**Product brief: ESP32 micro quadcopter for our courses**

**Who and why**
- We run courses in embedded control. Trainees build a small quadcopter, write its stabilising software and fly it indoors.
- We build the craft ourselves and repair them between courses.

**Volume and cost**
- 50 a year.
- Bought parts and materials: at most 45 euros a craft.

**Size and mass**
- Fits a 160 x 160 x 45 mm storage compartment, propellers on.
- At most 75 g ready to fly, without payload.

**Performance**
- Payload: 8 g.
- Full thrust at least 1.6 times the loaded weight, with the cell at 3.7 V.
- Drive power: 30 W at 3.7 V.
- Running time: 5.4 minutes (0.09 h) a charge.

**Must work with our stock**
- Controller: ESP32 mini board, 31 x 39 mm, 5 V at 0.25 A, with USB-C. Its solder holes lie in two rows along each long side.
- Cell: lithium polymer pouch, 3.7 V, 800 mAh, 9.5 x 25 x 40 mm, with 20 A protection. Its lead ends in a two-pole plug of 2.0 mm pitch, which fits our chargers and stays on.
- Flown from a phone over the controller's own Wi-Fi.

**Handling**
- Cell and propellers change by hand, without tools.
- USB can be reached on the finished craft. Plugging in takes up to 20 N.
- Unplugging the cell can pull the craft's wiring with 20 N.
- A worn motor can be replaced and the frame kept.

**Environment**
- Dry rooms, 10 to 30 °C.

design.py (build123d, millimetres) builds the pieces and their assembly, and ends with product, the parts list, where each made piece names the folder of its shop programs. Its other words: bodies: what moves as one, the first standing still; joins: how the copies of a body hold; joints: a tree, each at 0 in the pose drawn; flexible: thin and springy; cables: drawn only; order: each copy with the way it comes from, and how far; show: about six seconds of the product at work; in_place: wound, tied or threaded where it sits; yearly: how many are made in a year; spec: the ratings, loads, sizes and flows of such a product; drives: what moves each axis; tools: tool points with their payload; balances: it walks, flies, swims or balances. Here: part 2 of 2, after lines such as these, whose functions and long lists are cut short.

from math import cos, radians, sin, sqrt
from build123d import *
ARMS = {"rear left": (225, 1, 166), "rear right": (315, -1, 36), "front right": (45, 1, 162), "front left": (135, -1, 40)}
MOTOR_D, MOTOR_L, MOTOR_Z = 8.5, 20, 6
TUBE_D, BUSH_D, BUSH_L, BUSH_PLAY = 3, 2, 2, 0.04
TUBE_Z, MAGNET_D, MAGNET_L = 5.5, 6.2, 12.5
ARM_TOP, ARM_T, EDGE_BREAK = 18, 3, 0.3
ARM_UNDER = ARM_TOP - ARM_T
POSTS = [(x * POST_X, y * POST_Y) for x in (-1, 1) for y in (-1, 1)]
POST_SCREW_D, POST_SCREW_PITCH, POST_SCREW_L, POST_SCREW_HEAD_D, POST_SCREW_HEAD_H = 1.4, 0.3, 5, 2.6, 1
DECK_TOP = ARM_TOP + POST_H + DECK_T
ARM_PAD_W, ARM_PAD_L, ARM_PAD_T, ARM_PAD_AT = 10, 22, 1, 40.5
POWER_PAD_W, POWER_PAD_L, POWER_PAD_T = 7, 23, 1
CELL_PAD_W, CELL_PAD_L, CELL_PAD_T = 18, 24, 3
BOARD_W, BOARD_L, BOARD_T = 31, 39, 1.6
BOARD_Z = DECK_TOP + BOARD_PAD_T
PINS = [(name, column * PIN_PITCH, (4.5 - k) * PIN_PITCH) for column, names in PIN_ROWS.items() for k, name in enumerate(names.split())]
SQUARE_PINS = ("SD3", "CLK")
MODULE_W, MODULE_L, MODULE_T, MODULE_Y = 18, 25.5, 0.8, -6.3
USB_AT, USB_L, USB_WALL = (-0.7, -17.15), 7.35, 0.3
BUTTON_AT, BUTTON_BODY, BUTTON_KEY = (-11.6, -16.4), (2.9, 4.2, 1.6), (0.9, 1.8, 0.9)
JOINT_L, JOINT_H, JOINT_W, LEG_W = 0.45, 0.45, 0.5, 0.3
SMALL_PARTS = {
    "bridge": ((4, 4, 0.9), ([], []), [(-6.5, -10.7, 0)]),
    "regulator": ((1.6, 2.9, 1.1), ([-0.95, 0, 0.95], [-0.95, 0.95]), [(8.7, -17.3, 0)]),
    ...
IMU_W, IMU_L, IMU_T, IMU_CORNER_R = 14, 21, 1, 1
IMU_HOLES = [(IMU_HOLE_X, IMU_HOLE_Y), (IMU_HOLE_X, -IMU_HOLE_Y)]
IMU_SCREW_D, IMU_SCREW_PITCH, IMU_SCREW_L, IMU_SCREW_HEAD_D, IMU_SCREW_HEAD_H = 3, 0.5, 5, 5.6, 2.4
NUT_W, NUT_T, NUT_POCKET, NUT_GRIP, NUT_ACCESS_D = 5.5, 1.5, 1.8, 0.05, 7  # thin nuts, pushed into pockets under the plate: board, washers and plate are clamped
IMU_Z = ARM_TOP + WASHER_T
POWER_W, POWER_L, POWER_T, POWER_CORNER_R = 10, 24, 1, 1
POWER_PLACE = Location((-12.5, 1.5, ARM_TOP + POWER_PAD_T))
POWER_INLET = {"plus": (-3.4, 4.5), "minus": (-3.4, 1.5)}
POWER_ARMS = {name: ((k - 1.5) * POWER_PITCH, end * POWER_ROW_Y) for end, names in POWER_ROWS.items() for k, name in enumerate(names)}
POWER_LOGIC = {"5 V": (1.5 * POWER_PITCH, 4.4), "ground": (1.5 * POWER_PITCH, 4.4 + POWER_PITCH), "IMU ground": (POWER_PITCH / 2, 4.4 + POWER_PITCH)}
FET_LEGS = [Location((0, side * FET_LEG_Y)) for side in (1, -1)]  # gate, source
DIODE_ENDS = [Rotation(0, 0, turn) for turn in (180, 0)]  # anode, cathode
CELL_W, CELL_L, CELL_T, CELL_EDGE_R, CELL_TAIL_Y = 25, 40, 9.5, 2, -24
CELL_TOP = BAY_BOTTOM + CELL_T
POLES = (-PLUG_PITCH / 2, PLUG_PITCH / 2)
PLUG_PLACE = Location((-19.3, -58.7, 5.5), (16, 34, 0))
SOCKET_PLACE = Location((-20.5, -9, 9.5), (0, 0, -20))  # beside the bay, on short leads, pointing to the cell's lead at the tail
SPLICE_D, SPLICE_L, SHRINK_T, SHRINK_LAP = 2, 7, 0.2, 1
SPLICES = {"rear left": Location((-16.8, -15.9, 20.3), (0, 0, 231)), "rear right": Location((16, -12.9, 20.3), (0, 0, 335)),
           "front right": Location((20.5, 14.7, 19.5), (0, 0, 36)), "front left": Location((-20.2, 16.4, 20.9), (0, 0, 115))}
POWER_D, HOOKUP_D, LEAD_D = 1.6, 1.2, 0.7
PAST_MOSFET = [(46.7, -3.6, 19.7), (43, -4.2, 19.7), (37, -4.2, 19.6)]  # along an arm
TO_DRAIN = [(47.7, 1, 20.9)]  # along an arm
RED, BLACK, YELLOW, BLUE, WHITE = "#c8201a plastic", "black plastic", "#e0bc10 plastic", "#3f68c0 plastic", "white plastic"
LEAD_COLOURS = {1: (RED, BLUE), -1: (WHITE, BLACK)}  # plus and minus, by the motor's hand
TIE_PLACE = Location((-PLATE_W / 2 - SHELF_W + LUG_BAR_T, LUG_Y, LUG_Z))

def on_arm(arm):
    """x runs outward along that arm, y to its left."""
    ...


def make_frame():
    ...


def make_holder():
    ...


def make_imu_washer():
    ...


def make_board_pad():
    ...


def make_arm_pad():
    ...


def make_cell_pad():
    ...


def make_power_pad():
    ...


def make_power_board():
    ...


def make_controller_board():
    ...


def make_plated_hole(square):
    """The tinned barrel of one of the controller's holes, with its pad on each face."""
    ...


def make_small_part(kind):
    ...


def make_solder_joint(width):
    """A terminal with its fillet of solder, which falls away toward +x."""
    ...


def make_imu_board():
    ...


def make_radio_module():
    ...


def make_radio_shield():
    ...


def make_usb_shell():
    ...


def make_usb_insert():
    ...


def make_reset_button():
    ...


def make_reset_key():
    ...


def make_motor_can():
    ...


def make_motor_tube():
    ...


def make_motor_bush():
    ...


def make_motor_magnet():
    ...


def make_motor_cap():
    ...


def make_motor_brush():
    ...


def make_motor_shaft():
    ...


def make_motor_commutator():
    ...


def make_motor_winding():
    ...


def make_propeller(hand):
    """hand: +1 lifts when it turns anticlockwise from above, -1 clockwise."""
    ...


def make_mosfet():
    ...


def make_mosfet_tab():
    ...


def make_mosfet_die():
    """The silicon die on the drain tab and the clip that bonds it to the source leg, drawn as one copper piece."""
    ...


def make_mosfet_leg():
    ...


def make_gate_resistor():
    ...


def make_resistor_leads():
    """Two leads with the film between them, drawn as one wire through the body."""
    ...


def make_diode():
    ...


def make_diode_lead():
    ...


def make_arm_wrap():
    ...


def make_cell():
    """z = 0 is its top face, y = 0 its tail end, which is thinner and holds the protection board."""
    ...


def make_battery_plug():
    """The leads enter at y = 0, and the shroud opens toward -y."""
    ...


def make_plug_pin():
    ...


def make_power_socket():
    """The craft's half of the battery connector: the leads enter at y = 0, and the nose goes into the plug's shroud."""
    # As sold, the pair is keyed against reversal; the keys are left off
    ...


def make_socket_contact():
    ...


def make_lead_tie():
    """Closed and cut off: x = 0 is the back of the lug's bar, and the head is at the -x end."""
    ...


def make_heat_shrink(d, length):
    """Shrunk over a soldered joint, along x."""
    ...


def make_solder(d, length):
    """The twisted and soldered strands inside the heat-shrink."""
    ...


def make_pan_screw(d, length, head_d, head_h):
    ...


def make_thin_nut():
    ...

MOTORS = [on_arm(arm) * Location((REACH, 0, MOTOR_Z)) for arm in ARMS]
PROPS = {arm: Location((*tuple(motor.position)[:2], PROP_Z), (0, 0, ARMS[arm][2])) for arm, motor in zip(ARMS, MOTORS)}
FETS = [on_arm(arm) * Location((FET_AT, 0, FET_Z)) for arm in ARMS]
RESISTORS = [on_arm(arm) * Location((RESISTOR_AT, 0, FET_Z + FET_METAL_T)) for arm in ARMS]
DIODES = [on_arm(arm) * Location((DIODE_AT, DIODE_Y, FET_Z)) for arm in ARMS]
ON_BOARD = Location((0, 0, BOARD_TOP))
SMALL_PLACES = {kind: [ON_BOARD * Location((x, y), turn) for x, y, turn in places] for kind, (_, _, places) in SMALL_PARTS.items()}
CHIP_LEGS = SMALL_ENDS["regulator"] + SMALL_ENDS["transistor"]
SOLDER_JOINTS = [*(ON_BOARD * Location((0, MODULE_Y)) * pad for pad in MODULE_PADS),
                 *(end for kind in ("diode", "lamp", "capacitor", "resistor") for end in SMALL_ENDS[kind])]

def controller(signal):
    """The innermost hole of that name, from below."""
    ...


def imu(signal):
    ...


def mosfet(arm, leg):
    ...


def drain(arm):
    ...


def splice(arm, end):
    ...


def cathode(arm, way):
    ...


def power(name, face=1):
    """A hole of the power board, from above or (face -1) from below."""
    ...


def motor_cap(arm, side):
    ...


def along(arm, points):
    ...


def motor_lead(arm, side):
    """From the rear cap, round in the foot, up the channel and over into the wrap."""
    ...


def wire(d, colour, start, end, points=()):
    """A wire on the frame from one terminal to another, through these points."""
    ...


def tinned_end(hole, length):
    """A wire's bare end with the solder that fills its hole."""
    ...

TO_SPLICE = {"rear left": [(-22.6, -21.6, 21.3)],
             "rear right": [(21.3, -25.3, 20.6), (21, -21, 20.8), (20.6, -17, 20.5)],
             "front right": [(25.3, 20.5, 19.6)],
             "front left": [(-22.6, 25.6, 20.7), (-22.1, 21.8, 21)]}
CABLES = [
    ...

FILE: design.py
    wire(HOOKUP_D, YELLOW, controller("IO15"), mosfet("front left", "gate"),
         [(10.9, -7, 21.2), (7.4, -0.5, 20.5), (-3.1, -0.8, 24.4), (-9, 2.5, 24.8), (-13.9, 5.9, 24.4), (-18.6, 10.6, 23.3), (-22.3, 16.6, 21.3)]),
    # IMU: supply, then SPI clock, data in, data out and select; each has its spare length in a loop
    wire(HOOKUP_D, RED, controller("+3V3"), imu("+3V3"),
         [(-12, -9.1, 23.6), (-11.3, -14.5, 22.5), (-8.2, -19.2, 22.7), (-2.2, -21.9, 23), (3.7, -21.2, 22.8), (8.8, -17.8, 22.1),
          (12.3, -13.7, 22.7), (15.5, -8.5, 24.3), (13, 0.1, 26.9), (10.4, 4.4, 25.2), (6.9, 6.2, 22.9)]),
    wire(HOOKUP_D, BLACK, power("IMU ground"), imu("GND"), [(-10.1, 9.7, 23.5), (-5.1, 15.7, 23.9), (0.1, 16.5, 24.4), (4, 11.9, 24.9), (5.6, 5.7, 23.9)]),
    wire(HOOKUP_D, YELLOW, controller("IO18"), imu("SCL"),
         [(-9.6, 5.1, 24.7), (-3.7, 10.1, 24.6), (1.8, 17, 22.9), (7.4, 15.2, 22.5), (7.1, 5.6, 24.8), (6.2, 2.5, 23.3)]),
    wire(HOOKUP_D, BLUE, controller("IO23"), imu("SDA"),
         [(-10.7, -4.9, 23.2), (-10.2, -11.3, 21.9), (-8.5, -17.8, 21.6), (-3.3, -21.7, 21.5), (3.3, -21.2, 21.4),
          (8.8, -17, 21), (13, -11.7, 22), (13.2, -5.8, 24.8), (8.1, -2.3, 24.2)]),
    wire(HOOKUP_D, YELLOW, controller("IO19"), imu("SDO"),
         [(-8.8, 2.7, 22.7), (-5.5, 11.8, 21.4), (0.1, 12.6, 23.3), (3.3, 6.1, 24.7), (4.1, 2.6, 24.8), (5.2, -2.1, 23.6)]),
    wire(HOOKUP_D, BLUE, controller("IO5"), imu("NCS"),
         [(-11.7, -6, 23.8), (-11.6, -10.8, 21.6), (-10.5, -15.8, 21.1), (-8.7, -22.2, 20.7), (-2.9, -24.4, 19.6),
          (3.3, -21.5, 19.4), (5.9, -17, 21.6), (6.1, -12.7, 24), (5.9, -8.1, 23.3)]),
    # the motors' own leads
    *[wire(LEAD_D, LEAD_COLOURS[hand][0], motor_cap(arm, -1), cathode(arm, (1, 0.3, 1)), motor_lead(arm, -1)) for arm, (_, hand, _) in ARMS.items()],
    *[wire(LEAD_D, LEAD_COLOURS[hand][0], cathode(arm, (-0.1, -1, 0)), splice(arm, 1), along(arm, PAST_MOSFET) + TO_SPLICE[arm]) for arm, (_, hand, _) in ARMS.items()],
    *[wire(LEAD_D, LEAD_COLOURS[hand][1], motor_cap(arm, 1), drain(arm), motor_lead(arm, 1) + along(arm, TO_DRAIN)) for arm, (_, hand, _) in ARMS.items()],
    # the wires' tinned ends, soldered in the boards' holes
    *[tinned_end(controller(signal), BOARD_T + 0.8) for signal in "VCC GND +3V3 IO5 IO12 IO13 IO14 IO15 IO18 IO19 IO23".split()],
    *[tinned_end(imu(signal), IMU_T + 0.5) for signal in "+3V3 GND SCL SDA SDO NCS".split()],
    *[tinned_end(power(name), POWER_T) for name in POWER_ARMS | POWER_LOGIC],
    *[tinned_end(power(name, -1), POWER_T + 0.5) for name in POWER_INLET],
]

if __name__ == "__main__":
    can, tube, bush, magnet, cap, brush = make_motor_can(), make_motor_tube(), make_motor_bush(), make_motor_magnet(), make_motor_cap(), make_motor_brush()
    shaft, commutator, winding = make_motor_shaft(), make_motor_commutator(), make_motor_winding()
    anticlockwise, clockwise = make_propeller(1), make_propeller(-1)
    arm_pad, fet, resistor, wrap, washer = make_arm_pad(), make_mosfet(), make_gate_resistor(), make_arm_wrap(), make_imu_washer()
    fet_tab, fet_die, fet_leg, resistor_leads = make_mosfet_tab(), make_mosfet_die(), make_mosfet_leg(), make_resistor_leads()
    diode, diode_lead, plug_pin, socket_contact = make_diode(), make_diode_lead(), make_plug_pin(), make_socket_contact()
    round_hole, square_hole, solder_joint, chip_leg = make_plated_hole(False), make_plated_hole(True), make_solder_joint(JOINT_W), make_solder_joint(LEG_W)
    small = {kind: make_small_part(kind) for kind in SMALL_PARTS}
    splice_solder, splice_sleeve = make_solder(SPLICE_D, SPLICE_L), make_heat_shrink(SPLICE_D, SPLICE_L)
    imu_screw, imu_nut = make_pan_screw(IMU_SCREW_D, IMU_SCREW_L, IMU_SCREW_HEAD_D, IMU_SCREW_HEAD_H), make_thin_nut()
    post_screw = make_pan_screw(POST_SCREW_D, POST_SCREW_L, POST_SCREW_HEAD_D, POST_SCREW_HEAD_H)
    assembly = Compound(children=[
        Location() * make_frame(),  # Frame-1
        Location((0, 0, ARM_TOP)) * make_holder(),  # Holder-1
        *[Location((x, y, ARM_UNDER), (180, 0, 0)) * post_screw for x, y in POSTS],  # Holder screw
        *[Location((x, y, ARM_TOP)) * washer for x, y in IMU_HOLES],  # IMU washer
        Location((0, 0, IMU_Z)) * make_imu_board(),  # IMU board-1
        *[Location((x, y, IMU_Z + IMU_T)) * imu_screw for x, y in IMU_HOLES],  # IMU screw
        *[Location((x, y, ARM_UNDER + NUT_POCKET - NUT_T)) * imu_nut for x, y in IMU_HOLES],  # IMU nut
        POWER_PLACE * Location(((POWER_W - POWER_PAD_W) / 2, 0, -POWER_PAD_T)) * make_power_pad(),  # Power pad-1
        POWER_PLACE * make_power_board(),  # Power board-1
        Location((0, 0, DECK_TOP)) * make_board_pad(),  # Board pad-1
        Location((0, 0, BOARD_Z)) * make_controller_board(),  # Controller board-1
        ON_BOARD * Location((0, MODULE_Y)) * make_radio_module(),  # Radio module-1
        ON_BOARD * Location((0, MODULE_Y)) * make_radio_shield(),  # Radio shield-1
        ON_BOARD * Location(USB_AT) * make_usb_shell(),  # USB shell-1
        ON_BOARD * Location(USB_AT) * make_usb_insert(),  # USB insert-1
        ON_BOARD * Location(BUTTON_AT) * make_reset_button(),  # Reset button-1
        ON_BOARD * Location(BUTTON_AT) * make_reset_key(),  # Reset key-1
        *[Location((x, y, BOARD_Z)) * round_hole for name, x, y in PINS if name not in SQUARE_PINS],  # Round pad
        *[Location((x, y, BOARD_Z)) * square_hole for name, x, y in PINS if name in SQUARE_PINS],  # Square pad
        *[place * small["bridge"] for place in SMALL_PLACES["bridge"]],  # Serial bridge
        *[place * small["regulator"] for place in SMALL_PLACES["regulator"]],  # Regulator
        *[place * small["transistor"] for place in SMALL_PLACES["transistor"]],  # Boot transistor
        *[place * small["diode"] for place in SMALL_PLACES["diode"]],  # USB diode
        *[place * small["lamp"] for place in SMALL_PLACES["lamp"]],  # Lamp
        *[place * small["capacitor"] for place in SMALL_PLACES["capacitor"]],  # Chip capacitor
        *[place * small["resistor"] for place in SMALL_PLACES["resistor"]],  # Chip resistor
        *[place * solder_joint for place in SOLDER_JOINTS],  # Solder joint
        *[place * chip_leg for place in CHIP_LEGS],  # Chip leg
        *[motor * can for motor in MOTORS],  # Motor can
        *[motor * tube for motor in MOTORS],  # Motor tube
        *[motor * Location((0, 0, z)) * bush for motor in MOTORS for z in (TUBE_Z, MOTOR_L - BUSH_L - 0.1)],  # Motor bush
        *[motor * magnet for motor in MOTORS],  # Motor magnet
        *[motor * cap for motor in MOTORS],  # Motor cap
        *[motor * Rotation(0, 0, turn) * brush for motor in MOTORS for turn in (0, 180)],  # Motor brush
        *[motor * shaft for motor in MOTORS],  # Motor shaft
        *[motor * commutator for motor in MOTORS],  # Motor commutator
        *[motor * winding for motor in MOTORS],  # Motor winding
        PROPS["rear left"] * anticlockwise,  # Black propeller B-1
        PROPS["rear right"] * clockwise,  # Black propeller A-1
        PROPS["front right"] * anticlockwise,  # White propeller B-1
        PROPS["front left"] * clockwise,  # White propeller A-1
        *[on_arm(arm) * Location((ARM_PAD_AT, 0, ARM_TOP)) * arm_pad for arm in ARMS],  # Arm pad
        *[place * fet for place in FETS],  # MOSFET
        *[place * fet_tab for place in FETS],  # MOSFET tab
        *[place * fet_die for place in FETS],  # MOSFET die
        *[place * leg * fet_leg for place in FETS for leg in FET_LEGS],  # MOSFET leg
        *[place * resistor for place in RESISTORS],  # Gate resistor
        *[place * resistor_leads for place in RESISTORS],  # Resistor leads
        *[place * diode for place in DIODES],  # Freewheel diode
        *[place * end * diode_lead for place in DIODES for end in DIODE_ENDS],  # Diode lead
        *[on_arm(arm) * wrap for arm in ARMS],  # Arm wrap
        TIE_PLACE * make_lead_tie(),  # Lead tie-1
        Location((0, 0, ARM_UNDER - CELL_PAD_T)) * make_cell_pad(),  # Cell pad-1
        Location((0, CELL_TAIL_Y, CELL_TOP)) * make_cell(),  # Cell-1
        PLUG_PLACE * make_battery_plug(),  # Battery plug-1
        *[PLUG_PLACE * Location((x, 0)) * plug_pin for x in POLES],  # Plug pin
        SOCKET_PLACE * make_power_socket(),  # Power socket-1
        *[SOCKET_PLACE * Location((x, 0)) * socket_contact for x in POLES],  # Socket contact
        *[place * splice_solder for place in SPLICES.values()],  # Arm splice
        *[place * splice_sleeve for place in SPLICES.values()],  # Arm splice sleeve
    ])

MOTOR = "coreless brushed motor 8520, 3.7 V 2 A, 0.8 mm shaft, in CW and CCW pairs"
CONTROLLER = "ESP32 D1 mini module with USB-C, 5 V 0.25 A"
FET = "N-channel logic-level MOSFET 100N03A, 30 V, TO-252"
RESISTOR = "metal film resistor 10 kilohm 0.125 W"
DIODE = "Schottky diode DSK34, 40 V 3 A, SOD-123FL"
PLUG, PLUG_MATE = "battery plug MX2.0, two poles", "battery socket MX2.0, two poles"
SLEEVE = f"heat-shrink solder sleeve {SPLICE_D} mm"
FIXED = ["Motor can", "Motor tube", "Motor magnet", "Motor cap"]
TURNING = ["Motor shaft", "Motor commutator", "Motor winding"]
PROPELLERS = ["Black propeller B-1", "Black propeller A-1", "White propeller B-1", "White propeller A-1"]
# The parts of the bought controller: copies, finish and grams of each
CONTROLLER_PARTS = {
    "Controller board": (1, "#14508c plastic", 3.5), "Radio module": (1, "black plastic", 1.6), "Radio shield": (1, "nickel silver", 0.7),
    "USB shell": (1, "stainless steel", 0.45), "USB insert": (1, "black plastic", 0.15),
    "Reset button": (1, "stainless steel", 0.05), "Reset key": (1, "black plastic", 0.01),
    "Round pad": (len(PINS) - len(SQUARE_PINS), "tin", 0.003), "Square pad": (len(SQUARE_PINS), "tin", 0.004),
    "Solder joint": (len(SOLDER_JOINTS), "tin", 0.0006), "Chip leg": (len(CHIP_LEGS), "tin", 0.0004),
    "Serial bridge": (1, "black plastic", 0.04), "Regulator": (1, "black plastic", 0.015), "Boot transistor": (1, "black plastic", 0.006),
    "USB diode": (1, "dark grey plastic", 0.004), "Lamp": (len(SMALL_PLACES["lamp"]), "white plastic", 0.002),
    "Chip capacitor": (len(SMALL_PLACES["capacitor"]), "#9c8562 plastic", 0.001), "Chip resistor": (len(SMALL_PLACES["resistor"]), "black plastic", 0.001),
}
FOUR = range(1, 5)
ABOVE, BELOW = [0, 0, 1], [0, 0, -1]


def motor_copies(n):
    return [f"{name}-{n}" for name in FIXED + TURNING] + [f"{name}-{k}" for name in ("Motor bush", "Motor brush") for k in (2 * n - 1, 2 * n)]


def switch_steps(n):
    """Resistor and diode are soldered to the MOSFET on the bench."""
    pair = lambda name: [f"{name}-{2 * n - 1}", f"{name}-{2 * n}"]
    return [{"put": [f"MOSFET-{n}", f"MOSFET tab-{n}", f"MOSFET die-{n}", *pair("MOSFET leg")]},
            {"put": [f"Gate resistor-{n}", f"Resistor leads-{n}"], "from": ABOVE, "travel": 10},
            {"put": [f"Freewheel diode-{n}", *pair("Diode lead")], "from": ABOVE, "travel": 10}]


def pan_screw(name, d, pitch, length, finish):
    """A negative pitch: it forms its own thread in the pilot hole."""
    return {"bought": name.format(f"M{d}x{length}"), "material": "cold-heading steel C10C", "finish": finish,
            "threads": [{"male": True, "d": d, "pitch": pitch, "from": [0, 0, 0], "to": [0, 0, -length]}]}


def spin(*turns):
    """Turns of the four rotors, each in its own direction, as joint angles."""
    return {f"{arm} rotor": 360 * n * ARMS[arm][1] for arm, n in zip(ARMS, turns)}


product = {
    "name": "ESP32 micro quadcopter",
    "yearly": 50,
    "pieces": {
        "Frame": {"folder": "frame", "material": "PETG", "finish": "white plastic"},
        "Holder": {"folder": "holder", "material": "PETG", "finish": "white plastic"},
        "IMU washer": {"folder": "imu_washer", "material": "PETG", "finish": "white plastic"},
        "Board pad": {"folder": "board_pad", "material": "foam", "finish": "white plastic"},
        "Arm pad": {"folder": "arm_pad", "material": "foam", "finish": "white plastic"},
        "Cell pad": {"folder": "cell_pad", "material": "foam", "finish": "white plastic"},
        "Power pad": {"folder": "power_pad", "material": "foam", "finish": "white plastic"},
        "Power board": {"folder": "power_board", "material": "FR4", "finish": "#14508c plastic"},
        **{name: {"bought": CONTROLLER, "finish": finish, "grams": grams} for name, (_, finish, grams) in CONTROLLER_PARTS.items()},
        "IMU board": {"bought": "IMU module GY-91, 3.3 V", "finish": "#14508c plastic", "grams": 0.8},
        "Holder screw": pan_screw("thread-forming pan head screw {}", POST_SCREW_D, -POST_SCREW_PITCH, POST_SCREW_L, "blackened steel"),
        "IMU screw": pan_screw("pan head screw {} with nylon locking patch", IMU_SCREW_D, IMU_SCREW_PITCH, IMU_SCREW_L, "zinc steel"),
        "IMU nut": {"bought": f"ISO4035 M{IMU_SCREW_D}", "finish": "zinc steel"},
        "Motor can": {"bought": MOTOR, "finish": "nickel", "grams": 1.75},
        "Motor tube": {"bought": MOTOR, "finish": "brass", "grams": 0.45},
        "Motor bush": {"bought": MOTOR, "finish": "bronze", "grams": 0.04},
        "Motor magnet": {"bought": MOTOR, "finish": "nickel", "grams": 1.95},
        "Motor cap": {"bought": MOTOR, "finish": "light grey plastic", "grams": 0.1},
        "Motor brush": {"bought": MOTOR, "finish": "bronze", "material": "phosphor bronze"},
        "Motor shaft": {"bought": MOTOR, "finish": "stainless steel", "grams": 0.1},
        "Motor commutator": {"bought": MOTOR, "finish": "brass", "grams": 0.06},
        "Motor winding": {"bought": MOTOR, "finish": "copper", "grams": 0.5},
        "Black propeller A": {"bought": "propeller 55 mm, clockwise, black", "material": "PP", "finish": "black plastic", "grams": 0.25},
        "Black propeller B": {"bought": "propeller 55 mm, anticlockwise, black", "material": "PP", "finish": "black plastic", "grams": 0.25},
        "White propeller A": {"bought": "propeller 55 mm, clockwise, white", "material": "PP", "finish": "white plastic", "grams": 0.25},
        "White propeller B": {"bought": "propeller 55 mm, anticlockwise, white", "material": "PP", "finish": "white plastic", "grams": 0.25},
        "MOSFET": {"bought": FET, "finish": "black plastic", "grams": 0.15},
        "MOSFET tab": {"bought": FET, "material": "copper", "finish": "tin"},
        "MOSFET die": {"bought": FET, "material": "copper", "finish": "copper"},
        "MOSFET leg": {"bought": FET, "material": "copper", "finish": "tin"},
        "Gate resistor": {"bought": RESISTOR, "finish": "#4f9bd0 plastic", "grams": 0.03},
        "Resistor leads": {"bought": RESISTOR, "material": "copper", "finish": "tin"},
        "Freewheel diode": {"bought": DIODE, "finish": "black plastic", "grams": 0.015},
        "Diode lead": {"bought": DIODE, "material": "copper", "finish": "tin"},
        "Arm wrap": {"bought": "insulating tape 19 mm, white", "material": "PVC", "finish": "#eeebda plastic", "flexible": True, "grams": 0.25},
        "Lead tie": {"bought": "cable tie 2.5 x 100 mm, white", "material": "PA6", "finish": "white plastic", "flexible": True},
        "Arm splice": {"bought": SLEEVE, "material": "copper", "finish": "tin"},
        "Arm splice sleeve": {"bought": SLEEVE, "material": "LDPE", "finish": "black plastic"},
        "Cell": {"bought": "lithium polymer cell 952540, 3.7 V 800 mAh 25C, with 20 A protection board", "finish": "#17403a plastic", "grams": 19},
        "Battery plug": {"bought": PLUG, "material": "PA6", "finish": "white plastic"},
        "Plug pin": {"bought": PLUG, "material": "brass C260", "finish": "tin"},
        "Power socket": {"bought": PLUG_MATE, "material": "PA6", "finish": "white plastic"},
        "Socket contact": {"bought": PLUG_MATE, "material": "phosphor bronze", "finish": "tin"},
    },
    "bodies": {"frame": ["Frame-1"], **{f"{arm} rotor": [f"{name}-{n}" for name in TURNING] + [PROPELLERS[n - 1]] for n, arm in zip(FOUR, ARMS)}},
    "joins": [
        *[[f"Motor can-{n}", "Frame-1", "press"] for n in FOUR],  # the slit sleeve grips as a spring against 0.4 N of thrust: 5 N, and 1.4 N when hot on a small can
        *[[PROPELLERS[n - 1], f"Motor shaft-{n}", "press"] for n in FOUR],
        *[[f"IMU nut-{n}", "Frame-1", "press"] for n in (1, 2)],
        *[[f"Arm pad-{n}", "Frame-1", "glue"] for n in FOUR],
        *[[f"MOSFET-{n}", f"Arm pad-{n}", "glue"] for n in FOUR],
        *[[f"Resistor leads-{n}", f"MOSFET leg-{k}", "solder"] for n in FOUR for k in (2 * n - 1, 2 * n)],
        *[[f"Diode lead-{2 * n - 1}", f"MOSFET tab-{n}", "solder"] for n in FOUR],
        *[[f"Arm wrap-{n}", "Frame-1", "glue"] for n in FOUR],
        ["Lead tie-1", "Frame-1", "press"],  # drawn tight round the lug's bar
        ["Board pad-1", "Holder-1", "glue"], ["Controller board-1", "Board pad-1", "glue"],
        ["Power pad-1", "Frame-1", "glue"], ["Power board-1", "Power pad-1", "glue"],
        ["Cell pad-1", "Frame-1", "glue"],
        ["Cell-1", "Frame-1", "rests"],  # against the stops at the nose; toward the tail the foam's friction holds it, 5 N or more against 0.2 N of weight
    ],
    "joints": [{"name": f"{arm} rotor", "type": "hinge", "on": "frame", "moves": f"{arm} rotor", "at": list(PROPS[arm].position), "axis": ABOVE} for arm in ARMS],
    # 0.6 mN m an ampere and 0.6 ohm: rated is 2 A, peak is the stall. With its propeller a motor gives 0.17 N in hover (19,000 rpm, 1.1 A), 0.3 N at its
    # rating (25,500 rpm), and at full throttle 0.35 N on a cell at 3.7 V (27,500 rpm, 2.3 A) or 0.4 N on a full one (30,000 rpm, 2.75 A); bare, it turns 58,000 rpm.
    "drives": [{"joint": f"{arm} rotor", "by": [f"Motor can-{n}", f"Motor shaft-{n}"], "rated": 0.0012, "peak": 0.0034, "speed": 180000, "brake": False}
               for n, arm in zip(FOUR, ARMS)],
    "balances": True,
    "tools": [{"on": "Frame-1", "at": [0, 0, ARM_UNDER], "payload_kg": 0.008}],  # it has no carrier: this is its spare lift
    "cables": CABLES,
    # The whole harness is soldered on the bench, before anything is stuck on foam. The motors go in with their leads folded up into the open channels,
    # and the power leads are pressed sideways into their keyholes. The controller is wired last, with its holder standing beside the plate.
    "order": [
        {"put": ["Frame-1"]},
        {"put": ["IMU nut-1", "IMU nut-2"], "from": BELOW, "travel": 20},
        {"put": ["IMU washer-1", "IMU washer-2"], "from": ABOVE, "travel": 10},
        {"put": ["IMU board-1"], "from": ABOVE, "travel": 10},
        {"put": ["IMU screw-1", "IMU screw-2"], "from": ABOVE, "travel": 10},
        *[{"group": f"switch {n}", "steps": switch_steps(n)} for n in FOUR],
        {"put": ["Power pad-1", *(f"Arm pad-{n}" for n in FOUR)], "from": ABOVE, "travel": 10},
        *[{"put": motor_copies(n), "from": ABOVE, "travel": 20} for n in FOUR],
        *[{"put": [f"@switch {n}"], "from": ABOVE, "travel": 10} for n in FOUR],
        *[{"put": [f"Arm splice-{n}", f"Arm splice sleeve-{n}"], "from": ABOVE, "travel": 10} for n in FOUR],
        {"put": ["Power socket-1", "Socket contact-1", "Socket contact-2"], "from": [-1, 0, 0], "travel": 10},
        {"put": ["Power board-1"], "from": ABOVE, "travel": 10},
        {"group": "deck", "steps": [
            {"put": ["Holder-1"]},
            {"put": ["Board pad-1"], "from": ABOVE, "travel": 10},
            {"put": [f"{name}-{k + 1}" for name, (copies, _, _) in CONTROLLER_PARTS.items() for k in range(copies)], "from": ABOVE, "travel": 10}]},
        {"put": ["@deck"], "from": ABOVE, "travel": 15},
        {"put": [f"Holder screw-{n}" for n in FOUR], "from": BELOW, "travel": 20},
        {"put": ["Lead tie-1"], "in_place": "wound"},
        {"put": [f"Arm wrap-{n}" for n in FOUR], "in_place": "wound"},
        {"put": ["Cell pad-1"], "path": [[0, 0, -3], [0, -35, 0]]},
        {"put": ["Cell-1"], "from": [0, -1, 0], "travel": 45},
        {"put": ["Battery plug-1", "Plug pin-1", "Plug pin-2"], "from": ABOVE, "travel": 10},
        {"put": PROPELLERS, "from": ABOVE, "travel": 10},
    ],
    "show": [
        {"light": True, "seconds": 0.5},
        {"move": spin(1, 1, 1, 1), "seconds": 1.2},
        {"move": spin(5, 5, 5, 5), "seconds": 1.3, "steady": True},
        {"move": spin(9, 7, 7, 9), "seconds": 1, "steady": True},
        {"move": spin(13, 11, 9, 11), "seconds": 1, "steady": True},
        {"move": spin(17, 13, 13, 13), "seconds": 1, "steady": True},
    ],
    "spec": {"grams": 65, "volts": 3.7, "watts": 30, "run_hours": 0.09,
             "loads": [*[{"on": f"Motor can-{n}", "newtons": 0.4, "way": ABOVE} for n in FOUR],  # full thrust, 40 g a rotor
                       {"on": "Lead tie-1", "newtons": 20, "way": BELOW},  # the pull of unplugging
                       {"on": "USB shell-1", "newtons": 20, "way": [0, 1, 0]},  # the most that a Type-C plug may need
                       {"on": "Radio shield-1", "newtons": 20, "way": BELOW}]},  # a thumb that sticks the controller down
}
